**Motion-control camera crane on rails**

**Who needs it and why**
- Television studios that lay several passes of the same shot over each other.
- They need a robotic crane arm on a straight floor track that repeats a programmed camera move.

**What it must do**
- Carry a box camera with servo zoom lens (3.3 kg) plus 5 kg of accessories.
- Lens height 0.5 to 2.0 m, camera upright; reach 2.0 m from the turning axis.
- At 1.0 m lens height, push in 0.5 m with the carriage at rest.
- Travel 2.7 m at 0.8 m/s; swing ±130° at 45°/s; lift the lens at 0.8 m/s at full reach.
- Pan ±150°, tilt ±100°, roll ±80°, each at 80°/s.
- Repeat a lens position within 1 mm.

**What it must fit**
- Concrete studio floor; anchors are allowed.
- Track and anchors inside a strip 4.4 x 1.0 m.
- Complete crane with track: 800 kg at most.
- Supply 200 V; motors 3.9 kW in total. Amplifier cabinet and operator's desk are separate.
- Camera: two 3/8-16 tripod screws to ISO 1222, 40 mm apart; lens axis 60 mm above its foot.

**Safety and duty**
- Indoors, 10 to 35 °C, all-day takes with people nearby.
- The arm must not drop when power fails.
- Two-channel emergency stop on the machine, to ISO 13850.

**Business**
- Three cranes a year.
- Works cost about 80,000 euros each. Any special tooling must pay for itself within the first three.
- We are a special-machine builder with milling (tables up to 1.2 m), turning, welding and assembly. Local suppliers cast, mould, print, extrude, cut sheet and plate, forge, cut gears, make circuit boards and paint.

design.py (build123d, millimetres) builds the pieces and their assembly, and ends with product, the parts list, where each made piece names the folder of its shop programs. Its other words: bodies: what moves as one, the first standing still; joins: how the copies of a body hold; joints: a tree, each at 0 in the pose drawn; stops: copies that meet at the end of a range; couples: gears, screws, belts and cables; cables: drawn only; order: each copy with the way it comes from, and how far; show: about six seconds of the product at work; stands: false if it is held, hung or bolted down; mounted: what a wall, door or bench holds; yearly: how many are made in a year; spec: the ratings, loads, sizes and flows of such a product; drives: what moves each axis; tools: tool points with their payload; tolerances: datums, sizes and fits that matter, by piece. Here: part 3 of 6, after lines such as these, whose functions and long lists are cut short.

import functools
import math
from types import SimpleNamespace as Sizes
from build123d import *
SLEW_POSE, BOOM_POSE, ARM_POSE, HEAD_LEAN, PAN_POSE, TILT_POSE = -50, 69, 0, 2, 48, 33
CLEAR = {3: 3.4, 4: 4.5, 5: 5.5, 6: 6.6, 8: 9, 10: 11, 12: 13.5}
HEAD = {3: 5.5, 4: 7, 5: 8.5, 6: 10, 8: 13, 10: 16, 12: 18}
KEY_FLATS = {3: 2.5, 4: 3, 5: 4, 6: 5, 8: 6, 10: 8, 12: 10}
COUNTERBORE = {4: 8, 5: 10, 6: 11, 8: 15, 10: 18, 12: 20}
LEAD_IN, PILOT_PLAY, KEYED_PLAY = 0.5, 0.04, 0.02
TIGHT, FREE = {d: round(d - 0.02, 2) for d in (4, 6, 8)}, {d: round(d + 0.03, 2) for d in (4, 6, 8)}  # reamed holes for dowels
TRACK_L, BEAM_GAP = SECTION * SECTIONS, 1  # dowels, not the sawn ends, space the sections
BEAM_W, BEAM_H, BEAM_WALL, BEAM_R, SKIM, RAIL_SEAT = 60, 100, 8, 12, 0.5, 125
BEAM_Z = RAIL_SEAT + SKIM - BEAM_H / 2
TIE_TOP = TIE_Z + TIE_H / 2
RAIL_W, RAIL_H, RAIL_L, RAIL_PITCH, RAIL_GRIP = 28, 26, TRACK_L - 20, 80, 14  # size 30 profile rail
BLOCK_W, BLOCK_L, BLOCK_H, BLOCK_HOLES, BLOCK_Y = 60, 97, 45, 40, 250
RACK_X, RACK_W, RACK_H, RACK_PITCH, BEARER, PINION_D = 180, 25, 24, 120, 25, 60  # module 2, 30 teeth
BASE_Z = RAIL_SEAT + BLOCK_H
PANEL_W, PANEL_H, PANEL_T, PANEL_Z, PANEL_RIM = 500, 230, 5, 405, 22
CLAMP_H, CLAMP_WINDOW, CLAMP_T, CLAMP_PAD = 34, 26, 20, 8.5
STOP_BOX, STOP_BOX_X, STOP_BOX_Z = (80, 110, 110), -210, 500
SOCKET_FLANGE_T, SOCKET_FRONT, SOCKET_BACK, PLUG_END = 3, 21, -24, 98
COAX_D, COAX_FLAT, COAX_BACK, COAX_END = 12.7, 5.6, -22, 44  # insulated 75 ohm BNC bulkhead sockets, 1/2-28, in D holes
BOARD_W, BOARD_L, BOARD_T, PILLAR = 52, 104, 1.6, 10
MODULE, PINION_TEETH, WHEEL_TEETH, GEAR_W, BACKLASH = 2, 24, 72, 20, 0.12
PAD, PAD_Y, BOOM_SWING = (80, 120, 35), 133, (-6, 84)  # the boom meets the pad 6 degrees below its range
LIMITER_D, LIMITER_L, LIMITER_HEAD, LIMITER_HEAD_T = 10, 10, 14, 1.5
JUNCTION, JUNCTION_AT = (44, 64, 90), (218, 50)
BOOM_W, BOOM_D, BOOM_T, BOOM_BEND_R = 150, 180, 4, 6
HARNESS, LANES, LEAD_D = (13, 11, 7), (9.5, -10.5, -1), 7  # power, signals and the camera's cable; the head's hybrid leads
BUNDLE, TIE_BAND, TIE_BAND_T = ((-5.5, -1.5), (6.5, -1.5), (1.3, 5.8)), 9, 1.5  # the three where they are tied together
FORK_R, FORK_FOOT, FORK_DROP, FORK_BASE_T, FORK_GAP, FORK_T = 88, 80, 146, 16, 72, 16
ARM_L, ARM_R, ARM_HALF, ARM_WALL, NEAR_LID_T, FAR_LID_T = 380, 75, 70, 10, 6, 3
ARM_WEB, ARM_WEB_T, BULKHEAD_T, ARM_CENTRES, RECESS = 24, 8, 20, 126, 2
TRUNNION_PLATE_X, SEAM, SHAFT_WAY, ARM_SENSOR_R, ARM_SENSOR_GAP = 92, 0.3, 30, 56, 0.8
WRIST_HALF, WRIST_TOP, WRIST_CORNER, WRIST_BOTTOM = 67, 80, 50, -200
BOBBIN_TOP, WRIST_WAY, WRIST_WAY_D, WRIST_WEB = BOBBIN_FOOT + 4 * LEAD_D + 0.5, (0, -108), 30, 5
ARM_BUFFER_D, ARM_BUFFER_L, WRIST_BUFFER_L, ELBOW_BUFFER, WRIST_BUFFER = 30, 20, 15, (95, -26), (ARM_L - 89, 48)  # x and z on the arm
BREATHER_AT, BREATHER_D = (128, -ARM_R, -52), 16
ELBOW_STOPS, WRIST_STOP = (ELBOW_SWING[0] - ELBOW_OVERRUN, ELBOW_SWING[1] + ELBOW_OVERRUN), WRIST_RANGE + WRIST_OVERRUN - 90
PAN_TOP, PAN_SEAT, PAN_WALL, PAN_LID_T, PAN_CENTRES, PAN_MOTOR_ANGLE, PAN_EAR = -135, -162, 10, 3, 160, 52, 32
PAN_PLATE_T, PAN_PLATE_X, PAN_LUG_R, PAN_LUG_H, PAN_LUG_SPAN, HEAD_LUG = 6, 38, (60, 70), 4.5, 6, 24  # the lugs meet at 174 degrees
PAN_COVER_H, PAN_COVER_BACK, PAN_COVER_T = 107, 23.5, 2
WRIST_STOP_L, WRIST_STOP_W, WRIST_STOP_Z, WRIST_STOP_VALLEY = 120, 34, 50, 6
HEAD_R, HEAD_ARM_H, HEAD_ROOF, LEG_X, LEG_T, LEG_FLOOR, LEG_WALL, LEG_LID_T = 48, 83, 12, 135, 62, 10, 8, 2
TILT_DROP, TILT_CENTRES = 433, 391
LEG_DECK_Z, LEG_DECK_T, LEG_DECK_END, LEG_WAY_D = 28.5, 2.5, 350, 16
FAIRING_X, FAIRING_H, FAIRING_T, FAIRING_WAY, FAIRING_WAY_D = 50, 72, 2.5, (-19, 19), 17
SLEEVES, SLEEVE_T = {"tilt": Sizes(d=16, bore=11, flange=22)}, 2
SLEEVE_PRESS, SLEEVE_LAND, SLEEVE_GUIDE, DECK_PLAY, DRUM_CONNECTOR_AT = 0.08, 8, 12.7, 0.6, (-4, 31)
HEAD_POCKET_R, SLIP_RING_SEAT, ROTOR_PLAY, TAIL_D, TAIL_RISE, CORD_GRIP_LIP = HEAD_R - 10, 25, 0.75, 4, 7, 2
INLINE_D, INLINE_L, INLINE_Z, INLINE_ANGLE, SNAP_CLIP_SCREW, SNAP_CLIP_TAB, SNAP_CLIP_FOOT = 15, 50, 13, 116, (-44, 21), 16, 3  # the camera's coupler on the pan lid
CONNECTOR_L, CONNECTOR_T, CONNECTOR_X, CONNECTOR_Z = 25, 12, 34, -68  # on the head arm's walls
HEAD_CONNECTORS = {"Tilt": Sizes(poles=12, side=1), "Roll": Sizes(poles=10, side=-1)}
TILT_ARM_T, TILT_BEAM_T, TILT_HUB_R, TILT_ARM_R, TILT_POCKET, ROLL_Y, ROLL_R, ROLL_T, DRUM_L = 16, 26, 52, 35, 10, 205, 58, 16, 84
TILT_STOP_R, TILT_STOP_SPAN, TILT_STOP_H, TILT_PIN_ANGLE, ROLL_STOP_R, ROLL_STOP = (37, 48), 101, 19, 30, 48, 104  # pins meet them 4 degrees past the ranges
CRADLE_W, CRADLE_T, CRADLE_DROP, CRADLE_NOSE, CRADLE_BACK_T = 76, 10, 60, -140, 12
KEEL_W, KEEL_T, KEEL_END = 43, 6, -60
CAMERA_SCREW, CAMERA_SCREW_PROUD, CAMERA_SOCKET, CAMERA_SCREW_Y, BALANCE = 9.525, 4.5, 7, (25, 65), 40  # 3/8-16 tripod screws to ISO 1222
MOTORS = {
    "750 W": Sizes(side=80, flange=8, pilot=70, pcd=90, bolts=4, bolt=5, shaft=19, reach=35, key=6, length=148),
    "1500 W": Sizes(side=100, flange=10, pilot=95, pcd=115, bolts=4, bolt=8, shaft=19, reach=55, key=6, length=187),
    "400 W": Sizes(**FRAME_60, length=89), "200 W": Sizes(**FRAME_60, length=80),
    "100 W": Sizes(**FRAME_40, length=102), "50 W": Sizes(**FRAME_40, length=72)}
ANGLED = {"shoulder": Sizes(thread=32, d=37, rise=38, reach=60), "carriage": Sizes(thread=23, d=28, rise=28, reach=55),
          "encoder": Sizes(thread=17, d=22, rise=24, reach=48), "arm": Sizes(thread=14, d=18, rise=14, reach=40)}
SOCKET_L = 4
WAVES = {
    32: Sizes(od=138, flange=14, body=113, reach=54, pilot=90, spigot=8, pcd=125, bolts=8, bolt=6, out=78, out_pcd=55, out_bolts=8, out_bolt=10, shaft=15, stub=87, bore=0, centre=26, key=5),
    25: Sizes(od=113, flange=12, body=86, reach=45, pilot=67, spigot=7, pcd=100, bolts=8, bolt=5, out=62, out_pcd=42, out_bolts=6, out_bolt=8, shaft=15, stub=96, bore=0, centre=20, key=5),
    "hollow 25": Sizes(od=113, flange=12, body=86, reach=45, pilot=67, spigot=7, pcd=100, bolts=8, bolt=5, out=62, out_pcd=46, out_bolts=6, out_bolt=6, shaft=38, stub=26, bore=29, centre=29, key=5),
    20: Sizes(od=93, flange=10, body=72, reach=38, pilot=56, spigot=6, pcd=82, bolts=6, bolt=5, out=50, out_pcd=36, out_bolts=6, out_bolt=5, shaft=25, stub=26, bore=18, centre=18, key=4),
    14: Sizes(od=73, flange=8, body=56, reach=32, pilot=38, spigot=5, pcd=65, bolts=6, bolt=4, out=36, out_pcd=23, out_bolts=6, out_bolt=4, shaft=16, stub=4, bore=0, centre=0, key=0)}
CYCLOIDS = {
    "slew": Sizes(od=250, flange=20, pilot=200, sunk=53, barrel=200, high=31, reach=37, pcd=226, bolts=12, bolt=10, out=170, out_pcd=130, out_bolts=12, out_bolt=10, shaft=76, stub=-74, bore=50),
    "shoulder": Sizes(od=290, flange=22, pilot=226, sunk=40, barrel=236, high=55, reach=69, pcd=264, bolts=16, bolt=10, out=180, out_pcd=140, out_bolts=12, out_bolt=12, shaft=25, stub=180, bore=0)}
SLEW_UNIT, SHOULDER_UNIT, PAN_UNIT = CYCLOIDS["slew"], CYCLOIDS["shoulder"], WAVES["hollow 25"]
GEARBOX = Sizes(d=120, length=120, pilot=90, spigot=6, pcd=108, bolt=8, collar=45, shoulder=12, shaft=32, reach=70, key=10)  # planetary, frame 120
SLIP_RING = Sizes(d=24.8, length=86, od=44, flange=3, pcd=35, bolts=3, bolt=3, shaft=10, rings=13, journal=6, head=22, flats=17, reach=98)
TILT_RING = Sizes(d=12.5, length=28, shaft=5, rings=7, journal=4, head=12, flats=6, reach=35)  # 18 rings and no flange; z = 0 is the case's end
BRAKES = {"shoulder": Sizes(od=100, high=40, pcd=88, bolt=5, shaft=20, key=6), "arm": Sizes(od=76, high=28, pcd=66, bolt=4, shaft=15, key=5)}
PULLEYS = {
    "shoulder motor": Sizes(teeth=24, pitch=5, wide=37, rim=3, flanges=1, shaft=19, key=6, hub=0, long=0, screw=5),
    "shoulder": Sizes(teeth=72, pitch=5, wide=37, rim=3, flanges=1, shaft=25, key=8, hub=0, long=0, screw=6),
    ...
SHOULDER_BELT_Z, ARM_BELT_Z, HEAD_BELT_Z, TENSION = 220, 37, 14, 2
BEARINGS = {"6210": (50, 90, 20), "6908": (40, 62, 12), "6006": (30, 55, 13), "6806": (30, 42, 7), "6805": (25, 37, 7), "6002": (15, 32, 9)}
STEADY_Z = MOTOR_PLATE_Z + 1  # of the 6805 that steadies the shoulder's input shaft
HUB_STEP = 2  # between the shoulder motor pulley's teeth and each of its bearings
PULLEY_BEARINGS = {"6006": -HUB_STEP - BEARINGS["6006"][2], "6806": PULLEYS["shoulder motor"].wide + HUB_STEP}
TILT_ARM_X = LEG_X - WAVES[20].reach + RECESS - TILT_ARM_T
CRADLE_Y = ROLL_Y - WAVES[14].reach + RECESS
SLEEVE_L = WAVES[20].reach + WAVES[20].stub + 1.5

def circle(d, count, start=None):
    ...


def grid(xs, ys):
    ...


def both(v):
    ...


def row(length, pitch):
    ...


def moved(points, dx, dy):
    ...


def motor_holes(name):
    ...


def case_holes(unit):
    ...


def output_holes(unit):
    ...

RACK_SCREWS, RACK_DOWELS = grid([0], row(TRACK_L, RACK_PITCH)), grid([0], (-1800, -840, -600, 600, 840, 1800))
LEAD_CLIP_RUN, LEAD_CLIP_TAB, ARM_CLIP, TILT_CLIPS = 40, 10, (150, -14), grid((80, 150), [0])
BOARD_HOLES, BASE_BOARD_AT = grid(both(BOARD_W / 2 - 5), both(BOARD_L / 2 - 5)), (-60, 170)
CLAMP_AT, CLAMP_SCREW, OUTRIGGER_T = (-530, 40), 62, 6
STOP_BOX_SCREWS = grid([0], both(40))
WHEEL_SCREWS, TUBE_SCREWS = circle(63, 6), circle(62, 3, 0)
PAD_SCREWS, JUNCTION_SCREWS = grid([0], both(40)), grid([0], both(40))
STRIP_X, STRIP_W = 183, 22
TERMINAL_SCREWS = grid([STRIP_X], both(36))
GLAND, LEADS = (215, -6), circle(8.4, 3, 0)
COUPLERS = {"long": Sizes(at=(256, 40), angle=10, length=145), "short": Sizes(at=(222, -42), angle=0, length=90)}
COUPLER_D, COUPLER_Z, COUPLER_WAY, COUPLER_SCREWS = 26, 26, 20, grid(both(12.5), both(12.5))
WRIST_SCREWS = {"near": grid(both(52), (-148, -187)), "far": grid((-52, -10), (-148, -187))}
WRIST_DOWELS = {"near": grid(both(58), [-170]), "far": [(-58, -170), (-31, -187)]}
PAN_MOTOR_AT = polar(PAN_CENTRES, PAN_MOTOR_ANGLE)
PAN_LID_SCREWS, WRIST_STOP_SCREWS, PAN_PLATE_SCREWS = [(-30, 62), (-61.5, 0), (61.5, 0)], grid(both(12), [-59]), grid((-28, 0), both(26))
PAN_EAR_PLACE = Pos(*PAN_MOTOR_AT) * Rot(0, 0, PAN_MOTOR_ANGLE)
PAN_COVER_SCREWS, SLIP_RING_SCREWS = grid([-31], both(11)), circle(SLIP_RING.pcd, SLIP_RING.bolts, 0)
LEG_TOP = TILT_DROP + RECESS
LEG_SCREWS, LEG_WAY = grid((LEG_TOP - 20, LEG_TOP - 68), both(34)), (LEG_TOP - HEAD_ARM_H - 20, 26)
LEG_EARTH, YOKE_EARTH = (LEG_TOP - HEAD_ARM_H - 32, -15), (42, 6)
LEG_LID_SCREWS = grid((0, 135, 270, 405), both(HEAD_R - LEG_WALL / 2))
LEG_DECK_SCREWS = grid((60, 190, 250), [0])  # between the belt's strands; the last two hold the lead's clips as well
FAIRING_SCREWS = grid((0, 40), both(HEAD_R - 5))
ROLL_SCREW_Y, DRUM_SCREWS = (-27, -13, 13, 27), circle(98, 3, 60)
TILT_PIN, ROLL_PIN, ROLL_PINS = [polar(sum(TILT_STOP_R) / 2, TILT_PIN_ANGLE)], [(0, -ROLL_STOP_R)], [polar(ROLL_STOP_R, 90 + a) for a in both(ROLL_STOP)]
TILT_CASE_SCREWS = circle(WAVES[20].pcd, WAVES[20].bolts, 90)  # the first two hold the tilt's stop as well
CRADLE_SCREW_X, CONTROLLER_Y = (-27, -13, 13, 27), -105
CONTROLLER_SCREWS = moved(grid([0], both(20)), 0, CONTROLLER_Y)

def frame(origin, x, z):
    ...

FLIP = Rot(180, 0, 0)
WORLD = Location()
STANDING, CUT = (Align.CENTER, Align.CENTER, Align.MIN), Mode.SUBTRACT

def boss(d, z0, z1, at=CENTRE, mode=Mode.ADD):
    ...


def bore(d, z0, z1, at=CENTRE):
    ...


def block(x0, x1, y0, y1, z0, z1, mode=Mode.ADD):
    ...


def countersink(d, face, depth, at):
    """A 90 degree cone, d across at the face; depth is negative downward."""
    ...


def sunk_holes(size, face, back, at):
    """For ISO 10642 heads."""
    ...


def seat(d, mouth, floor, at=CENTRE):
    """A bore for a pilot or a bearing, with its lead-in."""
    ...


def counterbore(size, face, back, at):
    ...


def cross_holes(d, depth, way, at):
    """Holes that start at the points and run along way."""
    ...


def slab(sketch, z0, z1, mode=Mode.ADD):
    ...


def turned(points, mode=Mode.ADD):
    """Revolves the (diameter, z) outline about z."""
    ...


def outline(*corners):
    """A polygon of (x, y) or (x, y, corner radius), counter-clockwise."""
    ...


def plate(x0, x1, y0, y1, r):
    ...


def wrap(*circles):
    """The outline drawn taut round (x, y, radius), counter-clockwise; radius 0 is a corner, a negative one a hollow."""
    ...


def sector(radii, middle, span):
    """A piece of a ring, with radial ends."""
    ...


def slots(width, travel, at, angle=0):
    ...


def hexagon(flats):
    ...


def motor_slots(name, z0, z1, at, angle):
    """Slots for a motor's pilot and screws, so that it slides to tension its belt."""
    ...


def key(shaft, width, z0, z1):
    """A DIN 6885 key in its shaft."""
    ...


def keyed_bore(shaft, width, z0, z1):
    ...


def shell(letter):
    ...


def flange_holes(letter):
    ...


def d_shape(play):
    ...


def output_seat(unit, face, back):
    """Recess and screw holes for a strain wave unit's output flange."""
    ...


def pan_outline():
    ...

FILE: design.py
def make_pan_housing():
    """Holds the pan reducer below and its belt above; z = 0 is the wrist axis."""
    unit, floor = PAN_UNIT, PAN_SEAT + PAN_WALL
    with BuildPart() as housing:
        block(*both(WRIST_HALF), *both(FORK_GAP), WRIST_BOTTOM, PAN_TOP)
        slab(pan_outline(), PAN_SEAT - 3, PAN_TOP)
        slab(sector(PAN_LUG_R, PAN_POSE + HEAD_LUG + 180, PAN_LUG_SPAN), WRIST_BOTTOM - PAN_LUG_H, WRIST_BOTTOM)
        bore(unit.od + 3, WRIST_BOTTOM, PAN_SEAT)
        slab(plate(-56, 56, -52, 52, 12), floor, PAN_TOP, CUT)
        slab(wrap((0, 0, 34), (*PAN_MOTOR_AT, 18)), floor, PAN_TOP, CUT)
        bore(30, floor - 5, floor, [PAN_MOTOR_AT])
        seat(unit.pilot, PAN_SEAT, floor)
        bore(unit.bolt, PAN_SEAT, floor, circle(unit.pcd, unit.bolts, 180 / unit.bolts + PAN_MOTOR_ANGLE))
        bore(4, PAN_TOP, PAN_TOP - 13, PAN_LID_SCREWS + [tuple((PAN_EAR_PLACE * Pos(*p)).position)[:2] for p in PAN_PLATE_SCREWS])
        bore(5, PAN_TOP, PAN_TOP - 14, WRIST_STOP_SCREWS)
        for side, name in ((-1, "near"), (1, "far")):
            cross_holes(6, 17, (0, -side, 0), [(x, side * FORK_GAP, z) for x, z in WRIST_SCREWS[name]])
            cross_holes(TIGHT[6], 14, (0, -side, 0), [(x, side * FORK_GAP, z) for x, z in WRIST_DOWELS[name]])
    return housing.part


def rotor_head(unit, play):
    with BuildSketch() as shape:
        Circle(unit.head / 2 + play)
        Rectangle(unit.flats + 2 * play, 2 * unit.head, mode=Mode.INTERSECT)
    return shape.sketch


def make_pan_lid():
    """Goes on once the belt is tensioned; it stops short of the motor's plate. It keeps the slip ring's rotor from turning, and lets it float sideways."""
    with BuildPart() as lid:
        slab(pan_outline(), 0, PAN_LID_T)
        slab(PAN_EAR_PLACE * plate(-PAN_PLATE_X - TENSION - SEAM, 2 * PAN_EAR, *both(2 * PAN_EAR), 1), 0, PAN_LID_T, CUT)
        slab(rotor_head(SLIP_RING, ROTOR_PLAY), 0, PAN_LID_T, CUT)
        bore(3, 0, PAN_LID_T, [SNAP_CLIP_SCREW])
        bore(CLEAR[4], 0, PAN_LID_T, PAN_LID_SCREWS)
        bore(CLEAR[5], 0, PAN_LID_T, WRIST_STOP_SCREWS)
    return lid.part


def make_pan_motor_plate():
    """Slides on the housing's ear to tension the pan belt"""
    with BuildPart() as slide:
        slab(wrap((-PAN_PLATE_X, -PAN_EAR, 0), (0, 0, PAN_EAR), (-PAN_PLATE_X, PAN_EAR, 0)), 0, PAN_PLATE_T)
        seat(MOTORS["100 W"].pilot, PAN_PLATE_T, 0)
        sunk_holes(4, 0, PAN_PLATE_T, motor_holes("100 W"))
        slab(slots(CLEAR[4], TENSION, PAN_PLATE_SCREWS), 0, PAN_PLATE_T, CUT)
        bore(3, 0, PAN_PLATE_T, PAN_COVER_SCREWS)
    return slide.part


def make_pan_motor_cover():
    """Stands on the motor's plate, and drops over its leads."""
    def plan(inset):
        r, back = PAN_EAR - inset, PAN_COVER_BACK - 4
        return wrap((-back, 4 - PAN_EAR, 4 - inset), (0, 0, r), (-back, PAN_EAR - 4, 4 - inset))

    with BuildPart() as cover:
        slab(plan(0), 0, PAN_COVER_H)
        fillet(cover.faces().sort_by(Axis.Z)[-1].edges(), 3)
        slab(plate(1 - PAN_PLATE_X, 0, -17, 17, 4), 0, 3)
        slab(plan(PAN_COVER_T), 0, PAN_COVER_H - PAN_COVER_T, CUT)
        block(*both(10), 0, 2 * PAN_EAR, 0, PAN_COVER_H - 12, CUT)  # for the leads and for air
        bore(CLEAR[3], 0, 3, PAN_COVER_SCREWS)
    return cover.part


def make_wrist_stop():
    """Lies on the pan lid; each slope meets one of the arm's buffers flat, and the cables pass over the valley. y = 0 is the wrist axis"""
    foot, end, ridge = PAN_TOP + PAN_LID_T, WRIST_STOP_L / 2, 28
    low, high = (-(ARM_R + WRIST_BUFFER_L + x * math.sin(math.radians(WRIST_STOP))) / math.cos(math.radians(WRIST_STOP)) for x in (end, ridge))
    right = [(end, foot), (end, low), (ridge, high), (ridge - 3, high, 1), (ridge - 5, foot + WRIST_STOP_VALLEY, 4)]
    with BuildPart() as stop:
        slab(outline(*right, *[(-x, *rest) for x, *rest in reversed(right)]), *both(WRIST_STOP_W / 2))
        cross_holes(CLEAR[5], WRIST_STOP_VALLEY, (0, 1, 0), [(x, foot, -y - WRIST_STOP_Z) for x, y in WRIST_STOP_SCREWS])
    return stop.part


def sleeve_tube(name, unit, end):
    """Pressed into a head reducer's output, z = 0. It carries a slip ring's case, pressed in to the shoulder, and keeps it and its tail off the spinning hollow shaft"""
    size, pilot, land, floor = SLEEVES[name], unit.centre + SLEEVE_PRESS, TILT_RING.d - SLEEVE_PRESS, end - TILT_RING.length
    turned([(size.bore + 2, -SLEEVE_T), (size.flange - 0.2, -SLEEVE_T), (size.flange - 0.2, 0), (pilot, 0), (pilot, 10), (size.d, 11), (size.d, end),
            (SLEEVE_GUIDE + 2 * LEAD_IN, end), (SLEEVE_GUIDE, end - LEAD_IN), (SLEEVE_GUIDE, floor + SLEEVE_LAND + LEAD_IN), (land, floor + SLEEVE_LAND), (land, floor),
            (size.bore, floor), (size.bore, 1 - SLEEVE_T)])


def make_cable_sleeve():
    with BuildPart() as sleeve:
        sleeve_tube("tilt", WAVES[20], SLEEVE_L)
    return sleeve.part


def sleeve_seat(name, face, back):
    """Traps the sleeve's flange against the output."""
    bore(SLEEVES[name].flange, face, face - SLEEVE_T)
    bore(SLEEVES[name].flange - 4, face, back)


def head_arm_outline(end):
    return wrap((0, 0, HEAD_R), (end, -HEAD_R, 0), (end, HEAD_R, 0))


def make_head_arm():
    """Hangs on the pan output, and centres the slip ring in it; the tilt motor lies inside."""
    bottom, roof = RECESS - HEAD_ARM_H, RECESS - HEAD_ROOF
    with BuildPart() as arm:
        slab(head_arm_outline(LEG_X), bottom, RECESS)
        slab(wrap((0, 0, HEAD_POCKET_R), (66, 0, HEAD_POCKET_R)), bottom, roof, CUT)
        block(66, LEG_X, -25, 25, bottom, roof, CUT)
        slab(sector(PAN_LUG_R, HEAD_LUG, PAN_LUG_SPAN), RECESS, RECESS + PAN_LUG_H)
        output_seat(PAN_UNIT, RECESS, roof)
        seat(SLIP_RING_SEAT, roof, 0)
        bore(SLIP_RING.bolt, roof, 0, SLIP_RING_SCREWS)
        bore(3, bottom, bottom + 9, FAIRING_SCREWS)
        cross_holes(6, 19, (-1, 0, 0), [(LEG_X, y, x - TILT_DROP) for x, y in LEG_SCREWS])
    return arm.part


def make_head_fairing():
    """Closes the head arm from below and leads the cables into the leg; z = 0 is its top."""
    end, slope = LEG_X - 0.3, FAIRING_H / (LEG_X - FAIRING_X)
    wall = FAIRING_T * math.hypot(1, slope)
    with BuildPart() as fairing:
        slab(head_arm_outline(end), -FAIRING_T, 0)
        with BuildSketch(Plane.XZ):
            Polygon((FAIRING_X, -FAIRING_T), (end, -FAIRING_H), (end, -FAIRING_T), align=None)
        extrude(amount=HEAD_R, both=True)
        with BuildSketch(Plane.XZ):
            Polygon((FAIRING_X + 6, 0), (FAIRING_X + 6, -FAIRING_T), (end, wall - FAIRING_H), (end, 0), align=None)
        extrude(amount=HEAD_R - FAIRING_T, both=True, mode=CUT)
        bore(CLEAR[3], -FAIRING_T, 0, FAIRING_SCREWS)
        bore(FAIRING_WAY_D, -FAIRING_T, 0, [FAIRING_WAY])  # lets the camera's cable and its plug out
    return fairing.part


def leg_outline(inset, corner, hub=HEAD_R):
    r, top = HEAD_R - inset, LEG_TOP - inset
    return wrap((0, 0, hub), (top - corner, corner - r, corner), (top - corner, r - corner, corner))


def make_head_leg():
    """Carries the tilt reducer on its inner face, z = 0; the belt runs inside."""
    unit = WAVES[20]
    with BuildPart() as leg:
        slab(leg_outline(0, 2), 0, LEG_T)
        slab(leg_outline(LEG_WALL, 10.5, unit.pcd / 2 - 6), LEG_FLOOR, LEG_T, CUT)
        seat(unit.pilot, 0, LEG_FLOOR)
        bore(unit.bolt, 0, 14, TILT_CASE_SCREWS)
        motor_slots("100 W", 0, LEG_FLOOR, (TILT_CENTRES, 0), 0)
        bore(CLEAR[6], 0, LEG_FLOOR, LEG_SCREWS)
        bore(LEG_WAY_D, 0, LEG_FLOOR, [LEG_WAY])
        bore(4, 0, LEG_FLOOR, LEG_DECK_SCREWS)
        bore(5, 0, LEG_FLOOR, [LEG_EARTH])
        bore(3, LEG_T, LEG_T - 9, LEG_LID_SCREWS)
    return leg.part


def make_leg_deck():
    """Roofs the tilt belt and its large pulley, and holds the tilt slip ring's rotor by its flats. The rotor's tail is clipped on top, and leaves by the chimney, which lines the hole in the leg"""
    top = LEG_DECK_Z + LEG_DECK_T
    with BuildPart() as deck:
        slab(leg_outline(LEG_WALL + 0.5, 10, WAVES[20].pcd / 2 - 6.5), LEG_DECK_Z, top)
        block(LEG_DECK_END, LEG_TOP, *both(HEAD_R), LEG_DECK_Z, top, CUT)
        boss(12, LEG_FLOOR, top, LEG_DECK_SCREWS)
        block(30, LEG_DECK_END - 20, *both(LEG_DECK_T / 2), LEG_DECK_Z - 8, top)
        boss(LEG_WAY_D - 0.5, -1, top, [LEG_WAY])
        bore(LEG_WAY_D - 5, -1, top, [LEG_WAY])
        countersink(LEG_WAY_D - 3, top, -1, [LEG_WAY])
        slab(rotor_head(TILT_RING, DECK_PLAY), LEG_DECK_Z, top, CUT)
        bore(CLEAR[4], LEG_FLOOR, top, LEG_DECK_SCREWS)
    return deck.part


def make_leg_lid():
    with BuildPart() as lid:
        slab(leg_outline(0, 2), 0, LEG_LID_T)
        bore(CLEAR[3], 0, LEG_LID_T, LEG_LID_SCREWS)
    return lid.part


def make_tilt_stop():
    """Lies on the tilt reducer's flange, under two of its screws; the tilt arm's pin meets its ends"""
    with BuildPart() as stop:
        slab(sector(TILT_STOP_R, 90 + TILT_PIN_ANGLE, TILT_STOP_SPAN), -TILT_STOP_H, 0)
        bore(CLEAR[5], -TILT_STOP_H, 0, TILT_CASE_SCREWS[:2])
    return stop.part


def make_tilt_arm():
    """A solid bar, stiff in torsion, from the tilt output back to the roll drive; z = 0 faces the camera. The slip ring's tail to the roll motor lies in a narrow groove, clear of the rolling cradle."""
    unit, end, hub = WAVES[20], ROLL_Y + ROLL_T, 6
    with BuildPart() as arm:
        slab(wrap((0, 0, TILT_ARM_R), (end, -TILT_ARM_R, 0), (end, TILT_ARM_R, 0)), 0, TILT_BEAM_T)
        bore(2 * TILT_HUB_R, TILT_ARM_T, TILT_BEAM_T)  # clears the reducer and the tilt's stop
        seat(unit.out, TILT_ARM_T, TILT_ARM_T - RECESS)
        bore(CLEAR[unit.out_bolt], 0, TILT_ARM_T, output_holes(unit))
        sleeve_seat("tilt", TILT_ARM_T - RECESS, 0)
        bore(unit.out - 2, 0, hub)
        block(0, end, *both(LEAD_D / 2 + 1), 0, TILT_POCKET, CUT)
        for x, _ in TILT_CLIPS:
            slab(plate(x - 7, x + 7, -LEAD_CLIP_TAB - 7, 8, 3.5), 0, TILT_POCKET, CUT)
        bore(4, TILT_POCKET, TILT_POCKET + 10, moved(TILT_CLIPS, 0, -LEAD_CLIP_TAB))
        bore(TIGHT[8], 0, TILT_ARM_T, TILT_PIN)
        counterbore(5, TILT_BEAM_T, 0, grid([end - ROLL_T / 2], ROLL_SCREW_Y))
    return arm.part


def make_roll_bracket():
    unit = WAVES[14]
    with BuildPart() as bracket:
        slab(wrap((0, 0, ROLL_R), (TILT_ARM_X, -TILT_ARM_R, 0), (TILT_ARM_X, TILT_ARM_R, 0)), 0, ROLL_T)
        seat(unit.pilot, 0, unit.spigot + 0.5)
        seat(MOTORS["50 W"].pilot, ROLL_T, 0)
        bore(unit.bolt, 0, ROLL_T, case_holes(unit))
        bore(4, ROLL_T, ROLL_T - 9, [(x, -y) for x, y in motor_holes("50 W")])
        bore(CLEAR[4], 0, ROLL_T, DRUM_SCREWS)
        bore(TIGHT[8], 0, ROLL_T, ROLL_PINS)
        bore(5, ROLL_T, ROLL_T - 12, [YOKE_EARTH])
        cross_holes(5, 13, (-1, 0, 0), [(TILT_ARM_X, y, ROLL_T / 2) for y in ROLL_SCREW_Y])
    return bracket.part


def make_roll_drum():
    """Covers the roll motor."""
    with BuildPart() as drum:
        boss(2 * ROLL_R, 0, DRUM_L)
        fillet(drum.faces().sort_by(Axis.Z)[-1].edges(), 14)
        offset(amount=-FAIRING_T, openings=drum.faces().sort_by(Axis.Z)[0])
        for x, y in DRUM_SCREWS:  # bosses for the inserts
            slab(Rot(0, 0, math.degrees(math.atan2(y, x))) * plate(ROLL_R - 16, ROLL_R - 1, -7, 7, 2), 0, 16)
        bore(5, 0, 12, DRUM_SCREWS)
        cross_holes(14, ROLL_R, (1, 0, 0), [(0, 0, -motor_plug("50 W")[2])])  # for the motor's lead and its plug
    return drum.part


def make_cradle_back():
    unit = WAVES[14]
    with BuildPart() as back:
        slab(wrap((CRADLE_W / 2, -CRADLE_DROP, 0), (0, 0, 30), (-CRADLE_W / 2, -CRADLE_DROP, 0)), 0, CRADLE_BACK_T)
        seat(unit.out, 0, RECESS)
        counterbore(unit.out_bolt, CRADLE_BACK_T, 0, output_holes(unit))
        bore(TIGHT[8], 0, CRADLE_BACK_T, ROLL_PIN)
        cross_holes(5, 15, (0, 1, 0), [(x, -CRADLE_DROP, CRADLE_BACK_T / 2) for x in CRADLE_SCREW_X])
    return back.part


def make_cradle_plate():
    """The camera slides in its slot to balance; the keel stiffens it, and takes the heads of the camera's screws."""
    first, last = CAMERA_SCREW_Y
    screws_at = grid(CRADLE_SCREW_X, [CRADLE_Y - CRADLE_BACK_T / 2])
    with BuildPart() as cradle:
        slab(outline((-CRADLE_W / 2, CRADLE_NOSE, 12), (CRADLE_W / 2, CRADLE_NOSE, 12), (CRADLE_W / 2, CRADLE_Y), (-CRADLE_W / 2, CRADLE_Y)), 0, CRADLE_T)
        slab(outline((-KEEL_W / 2, KEEL_END, 12), (KEEL_W / 2, KEEL_END, 12), (KEEL_W / 2, CRADLE_Y), (-KEEL_W / 2, CRADLE_Y)), -KEEL_T, 0)
        for width, top in ((10, CRADLE_T), (22, 0)):
            slab(slots(width, (last - first) / 2 + BALANCE, [(0, (first + last) / 2)], 90), -KEEL_T, top, CUT)
        counterbore(5, 0, CRADLE_T, screws_at)
        bore(COUNTERBORE[5], -KEEL_T, 0, screws_at)
        bore(5, 0, CRADLE_T, CONTROLLER_SCREWS)
    return cradle.part


def make_brake_board():
    """Switches three 24 V brakes"""
    with BuildPart() as board:
        block(*both(BOARD_W / 2), *both(BOARD_L / 2), 0, BOARD_T)
        bore(3.2, 0, BOARD_T, BOARD_HOLES)
    return board.part


# ================================================================ bought pieces
@functools.cache
def fastener(standard, size, length):
    """The origin is under the head, or the top face of a countersunk or set screw."""
    flats, tip = KEY_FLATS[size], [(0, -length), (size - 0.6, -length), (size, 0.3 - length)]
    with BuildPart() as screw:
        if standard == "ISO4762":
            top = size
            turned(tip + [(size, 0), (HEAD[size], 0), (HEAD[size], 0.9 * top), (HEAD[size] - 0.2 * top, top), (0, top)])
        elif standard == "ISO7380":
            top, flats = 0.55 * size, KEY_FLATS[size] * 0.8
            turned(tip + [(size, 0), (1.9 * size, 0), (1.9 * size, 0.2 * top), (1.5 * size, 0.7 * top), (size, top), (0, top)])
        elif standard == "ISO10642":
            top, flats = 0, KEY_FLATS[size] * 0.8
            turned(tip + [(size, -0.62 * size), (2.24 * size, 0), (0, 0)])
        else:
            top, flats = 0, size / 2
            turned(tip + [(size, 0), (0, 0)])
        slab(hexagon(flats), top - 0.45 * size, top, CUT)
    return screw.part


def ring(inner, outer, high):
    with BuildPart() as part:
        boss(outer, 0, high)
        bore(inner, 0, high)
    return part.part


def inner_ring(name):
    d, outer, wide = BEARINGS[name]
    return ring(d, d + 0.32 * (outer - d), wide)


def outer_ring(name):
    d, outer, wide = BEARINGS[name]
    return ring(d + 0.32 * (outer - d) + 0.1, outer, wide) if name in ("6002", "6805") else shielded_ring(d, outer, wide)


def shielded_ring(d, outer, wide):
    inside, rim = d + 0.32 * (outer - d) + 0.1, outer - 0.3 * (outer - d)
    with BuildPart() as part:
        turned([(inside, 0.6), (rim, 0.6), (rim, 0), (outer, 0), (outer, wide), (rim, wide), (rim, wide - 0.6), (inside, wide - 0.6)])
    return part.part


def drum_insert():
    with BuildPart() as insert:
        boss(5, -6, 0)
        bore(4, -6, 0)
    return insert.part


def dowel(d, length):
    with BuildPart() as pin:
        turned([(0, 0), (0.8 * d, 0), (d, 0.1 * d), (d, length - 0.1 * d), (0.8 * d, length), (0, length)])
    return pin.part


def levelling_foot():
    """An M12 anchor through its toe holds it to the floor; the anchors are left out"""
    under = BEAM_Z - BEAM_H / 2
    with BuildPart() as foot:
        slab(wrap((0, 0, 36), (66, 0, 18)), 0, 10)
        bore(13, 0, 10, [(66, 0)])
        turned([(0, 10), (44, 10), (24, under - 7), (0, under - 7)])
        slab(hexagon(18), under - 7, under)
        boss(12, under, under + 25)
    return foot.part


def rail_section(play):
    x, top = RAIL_W / 2 + play, RAIL_H + play
    right = [(x, 0), (x, 7), (x - 4, 11), (x - 4, 15), (x, 19), (x, top - 2), (x - 2, top)]
    return Plane.XZ * outline(*right, *[(-a, b) for a, b in reversed(right)])


def profile_rail():
    """The rack's rail is set to a straightedge and the other by running the carriage along, before their screws are tightened."""
    holes = grid([0], row(TRACK_L, RAIL_PITCH))
    with BuildPart() as rail:
        extrude(rail_section(0), amount=RAIL_L / 2, both=True)
        bore(CLEAR[8], 0, RAIL_H, holes)
        bore(14, RAIL_GRIP, RAIL_H, holes)
    return rail.part


BLOCK_HOLES_AT = grid(both(BLOCK_HOLES / 2), both(BLOCK_HOLES / 2))


def ball_block():
    with BuildPart() as runner:
        block(*both(BLOCK_W / 2), *both(BLOCK_L / 2 - 13), 7, BLOCK_H)
        block(*both(BLOCK_W / 2 - 1), *both(BLOCK_L / 2), 7, BLOCK_H - 1)
        extrude(rail_section(0.03), amount=BLOCK_L, both=True, mode=CUT)
        bore(8, BLOCK_H, BLOCK_H - 12, BLOCK_HOLES_AT)
    return runner.part


def rack():
    """Three lengths, butted over ties with a setting piece, clocked from the rail and dowelled; drawn as one and to the pitch line"""
    with BuildPart() as bar:
        block(*both(RACK_W / 2), *both(TRACK_L / 2), 0, RACK_H)
        counterbore(6, RACK_H, 0, RACK_SCREWS)
        bore(FREE[6], 0, RACK_H, RACK_DOWELS)
    return bar.part


def track_pinion():
    """Keyed, and shrunk on against the shaft's shoulder; z = 0 is the gearbox's face. It is drawn to its pitch circle"""
    low = TIE_TOP + BEARER + 2 - BASE_Z
    with BuildPart() as pinion:
        boss(PINION_D - 0.1, low, low + RACK_H)
        boss(PINION_D - 5 * MODULE, low, -GEARBOX.shoulder)
        keyed_bore(GEARBOX.shaft - 2 * KEYED_PLAY, GEARBOX.key, low, 0)
    return pinion.part


def stud_buffer(d, high, stud, length):
    with BuildPart() as buffer:
        turned([(0, -length), (stud, -length), (stud, 0), (d, 0), (d, high - 3), (d - 6, high), (0, high)])
    return buffer.part


def shoulder_pad():
    with BuildPart() as pad:
        slab(plate(*both(PAD[0] / 2), *both(PAD[1] / 2), 6), 0, PAD[2])
        bore(CLEAR[6], 0, PAD[2], PAD_SCREWS)
        bore(12, 12, PAD[2], PAD_SCREWS)
    return pad.part


def motor_plug(name):
    """Where a motor's leads leave it: the middle of its socket's outer face."""
    motor = MOTORS[name]
    return motor.side / 2 + 9, 0, -0.62 * motor.length


def encoder_plug(name):
    motor = MOTORS[name]
    return 0.42 * motor.side + 2, 0, -0.89 * motor.length


def motor_sockets(name):
    """Frames on a motor's sockets, z pointing out and x to its flange. The 40 frame has none: its lead is moulded in."""
    power, encoder = (frame(at, (0, 0, 1), (1, 0, 0)) for at in (motor_plug(name), encoder_plug(name)))
    return {100: {"shoulder": power, "encoder": encoder}, 80: {"carriage": power, "encoder": encoder}, 60: {"arm": power}, 40: {}}[MOTORS[name].side]


@functools.cache
def angled_plug(kind):
    """Its nut stands on z = 0, and its cable leaves along x."""
    size = ANGLED[kind]
    with BuildPart() as plug:
        boss(size.d, 0, size.rise - size.d / 2)
        boss(size.d - 3, 0, size.rise + size.d / 2 - 1)
        for d, start, end in ((size.d - 5, 0, size.reach), (size.d, 0.45 * size.reach, 0.85 * size.reach)):
            with Locations(Pos(start, 0, size.rise) * Rot(0, 90, 0)):
                Cylinder(d / 2, end - start, align=STANDING)
        bore(size.thread, 0, SOCKET_L + 1)
    return plug.part


@functools.cache
def motor_case(name):
    """Stator, encoder and any brake in their case; the flange is z = 0, and the 100 W motor's is tapped."""
    motor = MOTORS[name]
    half, back, pad, (x, _, z) = motor.side / 2, -0.78 * motor.length, max(11, motor.side / 5), motor_plug(name)
    with BuildPart() as case:
        slab(plate(-half, half, -half, half, 3), back, 0)
        bore(HEAD[motor.bolt] + 2, back, -motor.flange, circle(motor.pcd, 4))
        for cx, cy in circle(motor.pcd, 4):
            block(cx, 2 * cx, cy, 2 * cy, back, -motor.flange, CUT)
        boss(0.84 * motor.side, -motor.length, back)
        boss(motor.pilot - PILOT_PLAY, 0, 3)
        block(half - 1, x, *both(0.22 * motor.side), z - pad, z + pad)
        for kind, socket in motor_sockets(name).items():
            with Locations(socket * Pos(0, 0, -6)):
                Cylinder(ANGLED[kind].d / 2, 6, align=STANDING)
                Cylinder(ANGLED[kind].thread / 2, 6 + SOCKET_L, align=STANDING)
        bore(motor.bolt if name == "100 W" else CLEAR[motor.bolt], -motor.flange, 0, motor_holes(name))
        bore(motor.shaft + 0.1, 3, 4 - motor.length)
        bore(motor.side / 2 + 0.6, -0.15 * motor.length + 0.3, -0.55 * motor.length - 0.3)
        bore(0.6 * motor.side + 0.6, back - 3.7, back - 6.3)
    return case.part


@functools.cache
def motor_rotor(name):
    """Keyed shaft, magnets and encoder disc."""
    motor = MOTORS[name]
    with BuildPart() as rotor:
        boss(motor.shaft, 5 - motor.length, motor.reach)
        boss(motor.side / 2, -0.55 * motor.length, -0.15 * motor.length)
        boss(0.6 * motor.side, -0.78 * motor.length - 6, -0.78 * motor.length - 4)
        key(motor.shaft, motor.key, 0.4 * motor.reach, motor.reach - 1)
    return rotor.part


def wave_sizes(size):
    """The unit, the back of its output ring and the diameter of its flexspline."""
    unit = WAVES[size]
    return unit, 2 * unit.out_bolt + 3 - unit.reach, unit.out


@functools.cache
def wave_case(size):
    """Circular spline and the crossed roller bearing's outer ring."""
    unit, back, cup = wave_sizes(size)
    front, race, hole = 3 - unit.reach, (back - unit.reach + 3) / 2, unit.shaft + 0.2
    with BuildPart() as case:
        turned([(cup + 0.1, front), (unit.body, front), (unit.body, -unit.flange), (unit.od, -unit.flange), (unit.od, 0), (unit.pilot - PILOT_PLAY, 0), (unit.pilot - PILOT_PLAY, unit.spigot),
                (hole, unit.spigot), (hole, -0.7), (cup + 0.1, -0.7), (cup + 0.1, race + 4.05), (cup + 8.2, race), (cup + 0.1, race - 4.05)])
        bore(CLEAR[unit.bolt], -unit.flange, 0, case_holes(unit))
    return case.part


@functools.cache
def wave_output(size):
    """Output flange, the bearing's inner ring and the flexspline. At elbow and wrist an anvil backs the input shaft through the centre hole while its bearing is pressed on;
    the drive cheek then closes the hole, on liquid gasket."""
    unit, back, cup = wave_sizes(size)
    race, d = (back - unit.reach + 3) / 2, cup - PILOT_PLAY
    with BuildPart() as output:
        turned([(unit.centre, -unit.reach), (d, -unit.reach), (d, race - 4), (d + 8, race), (d, race + 4), (d, -1), (cup - 2, -1), (cup - 2, back), (unit.centre, back)])
        bore(unit.out_bolt, -unit.reach, back - 2, output_holes(unit))
    return output.part


@functools.cache
def wave_generator(size):
    unit, back, cup = wave_sizes(size)
    with BuildPart() as generator:
        boss(cup - 2.2, -10, -1)
        boss(unit.shaft, back + 0.3, unit.stub)
        if unit.bore:
            bore(unit.bore, back, unit.stub)
        elif unit.key:
            boss(unit.shaft + 0.01, unit.stub - BEARINGS["6002"][2], unit.stub)  # k5, for the input bearing
        if unit.key:
            key(unit.shaft, unit.key, (HEAD_BELT_Z if unit.bore else BULKHEAD_T + 4), unit.stub - (1 if unit.bore else 13))
        else:
            keyed_bore(MOTORS["50 W"].shaft, MOTORS["50 W"].key, ROLL_T - MOTORS["50 W"].reach - 1, unit.stub)
    return generator.part


def cycloid_case(name):
    """Pin ring and the outer races of the main bearings."""
    unit = CYCLOIDS[name]
    pilot, room, hole = unit.pilot - PILOT_PLAY, unit.out + 0.1, unit.shaft + 0.2 if unit.bore else 0
    with BuildPart() as case:
        turned([(hole, -unit.sunk), (pilot, -unit.sunk), (pilot, 0), (unit.od, 0), (unit.od, unit.flange), (unit.barrel, unit.flange), (unit.barrel, unit.high),
                (room, unit.high), (room, 10.1), (room + 16, 10.1), (room + 16, -20.1), (room, -20.1), (room, 4 - unit.sunk), (hole, 4 - unit.sunk)])
        bore(CLEAR[unit.bolt], 0, unit.flange, case_holes(unit))
    return case.part


def cycloid_carrier(name):
    """Carrier with its cranks and cycloid discs."""
    unit = CYCLOIDS[name]
    d, low, hole = unit.out - PILOT_PLAY, 4.5 - unit.sunk, unit.shaft + 0.2
    neck = [(unit.bore, unit.reach), (unit.bore, unit.reach - 8), (hole, unit.reach - 8)] if unit.bore else [(hole, unit.reach)]
    with BuildPart() as carrier:
        turned([(hole, low), (d, low), (d, -20), (d + 16, -20), (d + 16, 10), (d, 10), (d, unit.reach), *neck, (hole, 0.2), (hole + 16, 0.2), (hole + 16, -12.2), (hole, -12.2)])
        bore(unit.out_bolt, unit.reach, unit.reach - 22, output_holes(unit))
    return carrier.part

def cycloid_input(name):
    unit = CYCLOIDS[name]
    with BuildPart() as shaft:
        boss(unit.shaft + 15.8, -12, 0)
        if unit.bore:
            boss(unit.shaft - PILOT_PLAY, unit.stub, unit.reach - 9)
            bore(unit.bore, unit.stub, unit.reach)
            bore(5, unit.stub, unit.stub + 12, WHEEL_SCREWS)
        else:
            brake, wheel, steady, belt_end = BRAKES[name], PULLEYS[name], STEADY_Z - BOOM_W / 2, SHOULDER_BELT_Z - BOOM_W / 2
            step = steady + BEARINGS["6805"][2]
            boss(unit.shaft, 4.5 - unit.sunk, steady)
            boss(unit.shaft + 0.01, steady, step)  # k5, for the steady bearing
            boss(brake.shaft, step, unit.stub)
            key(unit.shaft, wheel.key, belt_end - wheel.wide, belt_end)
            key(brake.shaft, brake.key, step + 4, unit.stub - 2)
    return shaft.part


GEARBOX_NECK = GEARBOX.length - 42


def gearbox_case():
    half = MOTORS["750 W"].side / 2 + 2
    with BuildPart() as case:
        boss(GEARBOX.d, 0, GEARBOX.length - 24)
        boss(GEARBOX.pilot - PILOT_PLAY, -GEARBOX.spigot, 0)
        slab(plate(*both(half), *both(half), 3), GEARBOX.length - 24, GEARBOX.length)
        bore(MOTORS["750 W"].pilot, GEARBOX.length, GEARBOX.length - 4)
        bore(GEARBOX.collar + 0.1, -GEARBOX.spigot, 50)
        bore(90.4, 49.8, GEARBOX_NECK + 5.2)
        bore(34.2, GEARBOX_NECK, GEARBOX.length)
        bore(GEARBOX.bolt, 0, 20, circle(GEARBOX.pcd, 4))
        bore(5, GEARBOX.length, GEARBOX.length - 12, motor_holes("750 W"))
    return case.part


def gearbox_output():
    with BuildPart() as shaft:
        boss(GEARBOX.shaft, -GEARBOX.reach, 0)
        boss(GEARBOX.collar, -GEARBOX.shoulder, 50)
        boss(90, 50, GEARBOX_NECK - 0.4)
        key(GEARBOX.shaft, GEARBOX.key, 4 - GEARBOX.reach, -GEARBOX.shoulder - 4)
    return shaft.part


def gearbox_input():
    """Sun shaft with its clamping hub."""
    motor = MOTORS["750 W"]
    with BuildPart() as hub:
        boss(60, GEARBOX_NECK, GEARBOX_NECK + 5)
        boss(34, GEARBOX_NECK, GEARBOX.length - 6)
        keyed_bore(motor.shaft, motor.key, GEARBOX.length - motor.reach - 1, GEARBOX.length)
    return hub.part


def brake_field(name):
    """Coil, springs and armature."""
    brake = BRAKES[name]
    with BuildPart() as field:
        boss(brake.od - PILOT_PLAY, 0, brake.high)
        bore(brake.shaft + 10.4, 0, brake.high)
        bore(brake.pcd - 9.6, 4.8, 9.2)
        bore(CLEAR[brake.bolt], 0, brake.high, circle(brake.pcd, 3, 0))
    return field.part


def brake_disc(name):
    brake = BRAKES[name]
    with BuildPart() as disc:
        boss(brake.shaft + 10, 2, 18)
        boss(brake.pcd - 10, 5, 9)
        keyed_bore(brake.shaft, brake.key, 0, brake.high)
    return disc.part


def tip_radius(name):
    wheel = PULLEYS[name]
    return wheel.teeth * wheel.pitch / (2 * math.pi) - 0.12 * wheel.pitch


def set_screw_z(name):
    wheel = PULLEYS[name]
    return -wheel.long / 2 if wheel.long else wheel.wide / 2


@functools.cache
def pulley(name):
    wheel, r = PULLEYS[name], tip_radius(name)
    with BuildPart() as part:
        boss(2 * r, 0, wheel.wide)
        bore(0.6 * wheel.pitch, 0, wheel.wide, circle(2 * r - 0.2 * wheel.pitch, wheel.teeth))
        if wheel.hub:
            boss(wheel.hub, -wheel.long, 0)
        for z in (0, wheel.wide - 1)[:wheel.flanges]:
            boss(2 * (r + wheel.rim), z, z + 1)
        if name == "shoulder motor":  # a hub at each end, k5 for its bearing
            boss(33, -HUB_STEP, wheel.wide + HUB_STEP)
            for size, z in PULLEY_BEARINGS.items():
                boss(BEARINGS[size][0] + 0.01, z, z + BEARINGS[size][2])
        keyed_bore(wheel.shaft, wheel.key, -wheel.wide, 2 * wheel.wide)
        cross_holes(wheel.screw, r + 3, (0, 1, 0), [(0, 0, set_screw_z(name))])
    return part.part


@functools.cache
def belt(name, motor, centres):
    """The driven pulley is at the origin, the motor's at +x; the belt's teeth are left off"""
    large, small, wheel = tip_radius(name), tip_radius(motor + " motor"), PULLEYS[name]
    back, edge = 0.34 * wheel.pitch, 1.5 if wheel.wide < 20 else 2.5
    with BuildPart() as loop:
        slab(wrap((0, 0, large + back), (centres, 0, small + back)), edge, wheel.wide - edge)
        slab(wrap((0, 0, large), (centres, 0, small)), 0, wheel.wide, CUT)
    return loop.part


def panel_socket(letter):
    size = shell(letter)
    with BuildPart() as socket:
        turned([(0, SOCKET_BACK), (size.rear - 4, SOCKET_BACK), (size.rear - 4, -14), (size.rear, -14), (size.rear, 0), (size.thread, 0), (size.thread, SOCKET_FRONT), (0, SOCKET_FRONT)])
        slab(plate(*both(size.flange / 2), *both(size.flange / 2), 3), 0, SOCKET_FLANGE_T)
        bore(3.2, 0, SOCKET_FLANGE_T, flange_holes(letter))
    return socket.part


def circular_plug(letter):
    """Coupling nut, back shell, and the cable clamp with its two saddle screws."""
    screw, nut = shell(letter).thread, shell(letter).nut
    with BuildPart() as plug:
        turned([(0, SOCKET_FRONT), (screw, SOCKET_FRONT), (screw, 8), (nut - 2, 8), (nut, 10), (nut, 28), (nut - 2, 30), (nut - 7, 30), (nut - 7, 70), (nut - 4, 72), (nut - 4, 84), (20, 86),
                (18, PLUG_END), (0, PLUG_END)])
        slab(plate(*both(nut / 2), -5, 5, 2), 88, PLUG_END - 1)
        with Locations(*[Pos(x, 0, 92.5) * Rot(90, 0, 0) for x in both(nut / 2 - 4)]):
            Cylinder(3, 16)
    return plug.part


def coax_socket():
    with BuildPart() as socket:
        boss(9.6, COAX_BACK, 16)
        boss(16, 0, 3)
        slab(d_shape(0), -PANEL_T - 5, 0)
    return socket.part


def coax_nut():
    with BuildPart() as nut:
        slab(hexagon(16), 0, 3)
        bore(COAX_D, 0, 3)
    return nut.part


def coax_plug():
    """Its bayonet is drawn as a thread"""
    with BuildPart() as plug:
        turned([(0, 16), (9.6, 16), (9.6, 7), (14.5, 7), (14.5, 21), (10, 22), (10, 30), (7, COAX_END), (0, COAX_END)])
    return plug.part


def coupler(name):
    """An angled socket on its flange, with the plug mated; the plug's cable leaves along -x."""
    length, r = COUPLERS[name].length, COUPLER_D / 2
    with BuildPart() as pair:
        slab(plate(*both(16), *both(16), 3), 0, 2)
        boss(COUPLER_D - 4, 0, COUPLER_Z + r - 3)
        for d, start, end in ((COUPLER_D - 7, 0, length), (COUPLER_D - 2, 18, length - 20), (COUPLER_D, 0.5 * length - 11, 0.5 * length + 11)):
            with Locations(Pos(-start, 0, COUPLER_Z) * Rot(0, -90, 0)):
                Cylinder(d / 2, end - start, align=STANDING)
        bore(CLEAR[3], 0, 2, COUPLER_SCREWS)
    return pair.part


def lead_gland():
    """Drawn closed on its cables."""
    with BuildPart() as gland:
        turned([(0, -NEAR_LID_T), (25, -NEAR_LID_T), (25, 4), (28, 4), (28, 11), (23, 14), (0, 14)])
        slab(hexagon(29), 0, 4)
        bore(LEAD_D, -10, 14, LEADS)
    return gland.part


def breather():
    """Vents the arm's motor pocket."""
    with BuildPart() as vent:
        turned([(0, -ARM_WALL), (BREATHER_D, -ARM_WALL), (BREATHER_D, 4), (20, 4), (20, 10), (16, 12), (0, 12)])
        slab(hexagon(21), 0, 5)
    return vent.part


def grommet():
    """Lines the cable hole in the wrist's bearing cheek."""
    hole, t = WRIST_WAY_D, WRIST_WEB
    with BuildPart() as bush:
        turned([(hole - 4, -1.5), (hole + 5, -1.5), (hole + 5, 0), (hole, 0), (hole, t), (hole + 5, t), (hole + 5, t + 1.5), (hole - 4, t + 1.5)])
    return bush.part


def cord_grip():
    """Slit, so that it goes round the camera's cable once the plug is through the fairing; drawn closed on the cable"""
    hole, t, lip = FAIRING_WAY_D, FAIRING_T, CORD_GRIP_LIP
    with BuildPart() as grip:
        turned([(LEAD_D, -t - lip), (hole + 2 * lip, -t - lip), (hole + 2 * lip, -t), (hole, -t), (hole, 0), (hole + 2 * lip, 0), (hole, lip), (LEAD_D, lip)])
    return grip.part


def slip_ring_case():
    """Holds the brushes, and turns with the head inside the pan reducer's hollow shaft"""
    unit = SLIP_RING
    with BuildPart() as case:
        turned([(0, -unit.flange), (unit.od, -unit.flange), (unit.od, 0), (unit.d, 0), (unit.d, unit.length - 1), (unit.d - 2, unit.length), (0, unit.length)])
        bore(unit.shaft + 0.1, 2, unit.length)
        bore(unit.rings + 0.6, unit.journal - 0.05, unit.length - unit.journal + 0.05)
        bore(CLEAR[unit.bolt], -unit.flange, 0, SLIP_RING_SCREWS)
    return case.part


def tilt_ring_case():
    """Holds the brushes, and turns with the tilt's output in the end of the cable sleeve"""
    unit = TILT_RING
    with BuildPart() as case:
        turned([(0, 0), (unit.d - 0.6, 0), (unit.d, 0.3), (unit.d, unit.length), (0, unit.length)])
        bore(unit.shaft + 0.1, 2, unit.length)
        bore(unit.rings + 0.6, unit.journal - 0.05, unit.length - unit.journal + 0.05)
    return case.part


def slip_ring_rotor(unit):
    """The stack of rings, between the case's two bearings; its head stands in the pan lid or the leg deck"""
    with BuildPart() as rotor:
        slab(rotor_head(unit, 0), unit.length + 0.5, unit.reach)
        chamfer(rotor.faces().sort_by(Axis.Z)[-1].edges(), 1)
        boss(unit.shaft, 2.5, unit.length + 0.5)
        boss(unit.rings, unit.journal, unit.length - unit.journal)
    return rotor.part


def inline_coupler():
    """A push-pull plug in its free socket, along x"""
    with BuildPart() as pair:
        for d, length in ((INLINE_D, INLINE_L - 12), (LEAD_D + 3, INLINE_L)):
            Cylinder(d / 2, length, rotation=(0, 90, 0))
    return pair.part


def snap_clip():
    """Open at the top; the coupler lies along x, over the screw's head"""
    with BuildPart() as clip:
        block(*both(5), *both(3), 0, INLINE_Z)
        with Locations(Pos(0, 0, INLINE_Z) * Rot(0, 90, 0)):
            Cylinder(INLINE_D / 2 + 1.5, 10)
            Cylinder(INLINE_D / 2, 10, mode=CUT)
        block(*both(5), *both(INLINE_D), INLINE_Z + 2.5, INLINE_Z + INLINE_D, CUT)
        slab(plate(-5, SNAP_CLIP_TAB + 5, *both(5), 2), 0, SNAP_CLIP_FOOT)
        bore(CLEAR[3], 0, SNAP_CLIP_FOOT, [(SNAP_CLIP_TAB, 0)])
    return clip.part


def wire_connector(axis):
    """Plug and socket mated along x, two rows at a pitch of 3; the holder sticks on z = 0"""
    half = 3 * HEAD_CONNECTORS[axis].poles / 4 + 0.5
    with BuildPart() as pair:
        block(*both(CONNECTOR_L / 2 - 3), *both(half + 1), 0, 2)
        block(*both(CONNECTOR_L / 2), *both(half), 2, CONNECTOR_T - 2)
        block(-6, 6, -2, 2, CONNECTOR_T - 2, CONNECTOR_T)
    return pair.part


def proximity_sensor(d, length):
    """The sensing face is z = 0."""
    with BuildPart() as sensor:
        turned([(0, 0), (d, 0), (d, length - 8), (d - 3, length - 8), (d - 4, length), (0, length)])
    return sensor.part


def sensor_nut(d):
    with BuildPart() as nut:
        slab(hexagon(d + 5), 0, 4)
        bore(d, 0, 4)
    return nut.part


LUG_T, LUG_END = 1.5, 16


def limiter_sleeve():
    """Takes a screw's preload, so that the nylon round it doesn't creep."""
    with BuildPart() as sleeve:
        boss(LIMITER_D, 0, LIMITER_L)
        boss(LIMITER_HEAD, LIMITER_L - LIMITER_HEAD_T, LIMITER_L)
        bore(CLEAR[6], 0, LIMITER_L)
    return sleeve.part


def earth_lug():
    """A ring terminal on its toothed washer; the lead leaves along x."""
    with BuildPart() as lug:
        slab(wrap((0, 0, 5), (8, 0, 2.5)), 0, LUG_T)
        block(7, LUG_END, *both(2.5), 0, 5)
        bore(5.3, 0, LUG_T)
    return lug.part


def lead_clip(d):
    """A P-clip; the lead runs along x."""
    with BuildPart() as clip:
        block(*both(4), *both(d / 2 + 1.5), 0, d + 2)
        slab(plate(*both(4), 0, LEAD_CLIP_TAB + 4, 2), 0, LUG_T)
        cross_holes(d, 8, (1, 0, 0), [(-4, 0, d / 2 + 0.5)])
        bore(CLEAR[4], 0, LUG_T, [(0, LEAD_CLIP_TAB)])
    return clip.part


def cable_tie():
    """Drawn tight round the three cables of the harness, which run along z."""
    cables = [(x, y, d / 2) for (x, y), d in zip(BUNDLE, HARNESS)]
    with BuildPart() as tie:
        slab(wrap(*[(x, y, r + TIE_BAND_T) for x, y, r in cables]), *both(TIE_BAND / 2))
        slab(plate(-4, 4, -13, -7, 1), *both(TIE_BAND / 2 + 1))
        slab(wrap(*cables), *both(TIE_BAND), CUT)
    return tie.part


def clamp_pad():
    """Drawn as squeezed, from 12."""
    with BuildPart() as pad:
        block(*both(CLAMP_SCREW - 17), CLAMP_WINDOW - CLAMP_PAD, CLAMP_WINDOW, *both(CLAMP_T / 2))
    return pad.part


def stop_station():
    x, y, z = STOP_BOX
    with BuildPart() as station:
        slab(plate(*both(x / 2), *both(y / 2), 8), 0, z - 30)
        turned([(0, z - 30), (24, z - 30), (24, z - 16), (40, z - 16), (40, z - 6), (28, z), (0, z)])
        bore(5, 0, 15, STOP_BOX_SCREWS)
    return station.part


def junction_box():
    x, y, z = JUNCTION
    with BuildPart() as box:
        slab(plate(*both(x / 2), *both(y / 2), 5), 0, z)
        block(-10, 10, *both(y / 2 + 15), 0, 4)
        bore(CLEAR[5], 0, 4, JUNCTION_SCREWS)
    return box.part


def terminal_strip():
    with BuildPart() as strip:
        block(*both(STRIP_W / 2), -30, 30, 0, 18)
        block(-6, 6, -41, 41, 0, 4)
        bore(CLEAR[3], 0, 4, grid([0], [y for _, y in TERMINAL_SCREWS]))
        bore(2, 14, 18, grid((-7, 0, 7), row(56, 3.5)))
    return strip.part


def board_pillar():
    with BuildPart() as pillar:
        slab(hexagon(5.5), 0, PILLAR)
        boss(3, -6, 0)
        bore(3, PILLAR, PILLAR - 6.5)
    return pillar.part


CAMERA_BACK, CAMERA_FRONT, LENS_END, HOOD_END = 120, -25, -215, -268


def camera():
    """Box camera; the lens axis is y, and crosses the tilt axis at the origin."""
    with BuildPart() as body:
        extrude(Plane.XZ.offset(-CAMERA_BACK) * plate(-48, 48, 4 - CRADLE_DROP, 52, 10), amount=CAMERA_BACK - CAMERA_FRONT)
        block(-30, 30, CAMERA_FRONT + 10, CAMERA_BACK - 10, -CRADLE_DROP, 4 - CRADLE_DROP)
        cross_holes(CAMERA_SCREW, CAMERA_SOCKET, (0, 0, 1), [(0, y, -CRADLE_DROP) for y in CAMERA_SCREW_Y])
        cross_holes(50, 11, (0, 1, 0), [(0, CAMERA_FRONT, 0)])
    return body.part


def zoom_lens():
    """z runs forward from the mount, a B4 bayonet that is drawn as a thread"""
    end, hood = CAMERA_FRONT - LENS_END, CAMERA_FRONT - HOOD_END
    with BuildPart() as lens:
        turned([(0, -8), (50, -8), (50, 0), (66, 0), (66, 24), (76, 26), (76, 60), (82, 62), (82, 96), (76, 98), (76, 120), (88, 124), (88, 168), (84, 170), (84, end), (0, end)])
        slab(plate(-70, -28, -44, 6, 12), 62, 150)  # the grip with the lens's motors
        loft([Pos(0, 0, end) * plate(-44, 44, -44, 44, 20), Pos(0, 0, hood) * plate(-54, 54, -46, 46, 10)])
        loft([Pos(0, 0, end + 3) * plate(-40, 40, -40, 40, 18), Pos(0, 0, hood) * plate(-51, 51, -43, 43, 8)], mode=CUT)
    return lens.part


def lens_controller():
    """Works the lens's own zoom, focus and iris motors, from under the cradle's nose."""
    with BuildPart() as drive:
        slab(plate(-18, 18, -30, 30, 8), -12, 0)
        counterbore(5, -12, 0, moved(CONTROLLER_SCREWS, 0, -CONTROLLER_Y))
    return drive.part


def camera_screw():
    with BuildPart() as screw:
        turned([(0, -CRADLE_T - CAMERA_SCREW_PROUD), (CAMERA_SCREW, -CRADLE_T - CAMERA_SCREW_PROUD), (CAMERA_SCREW, 0), (20, 0), (20, 5), (0, 5)])
        block(-10, 10, -0.8, 0.8, 3, 5, CUT)
    return screw.part


# ================================================================ places
def on(place, z, points, up=True):
    return [place * Pos(x, y, z) * (WORLD if up else FLIP) for x, y in points]
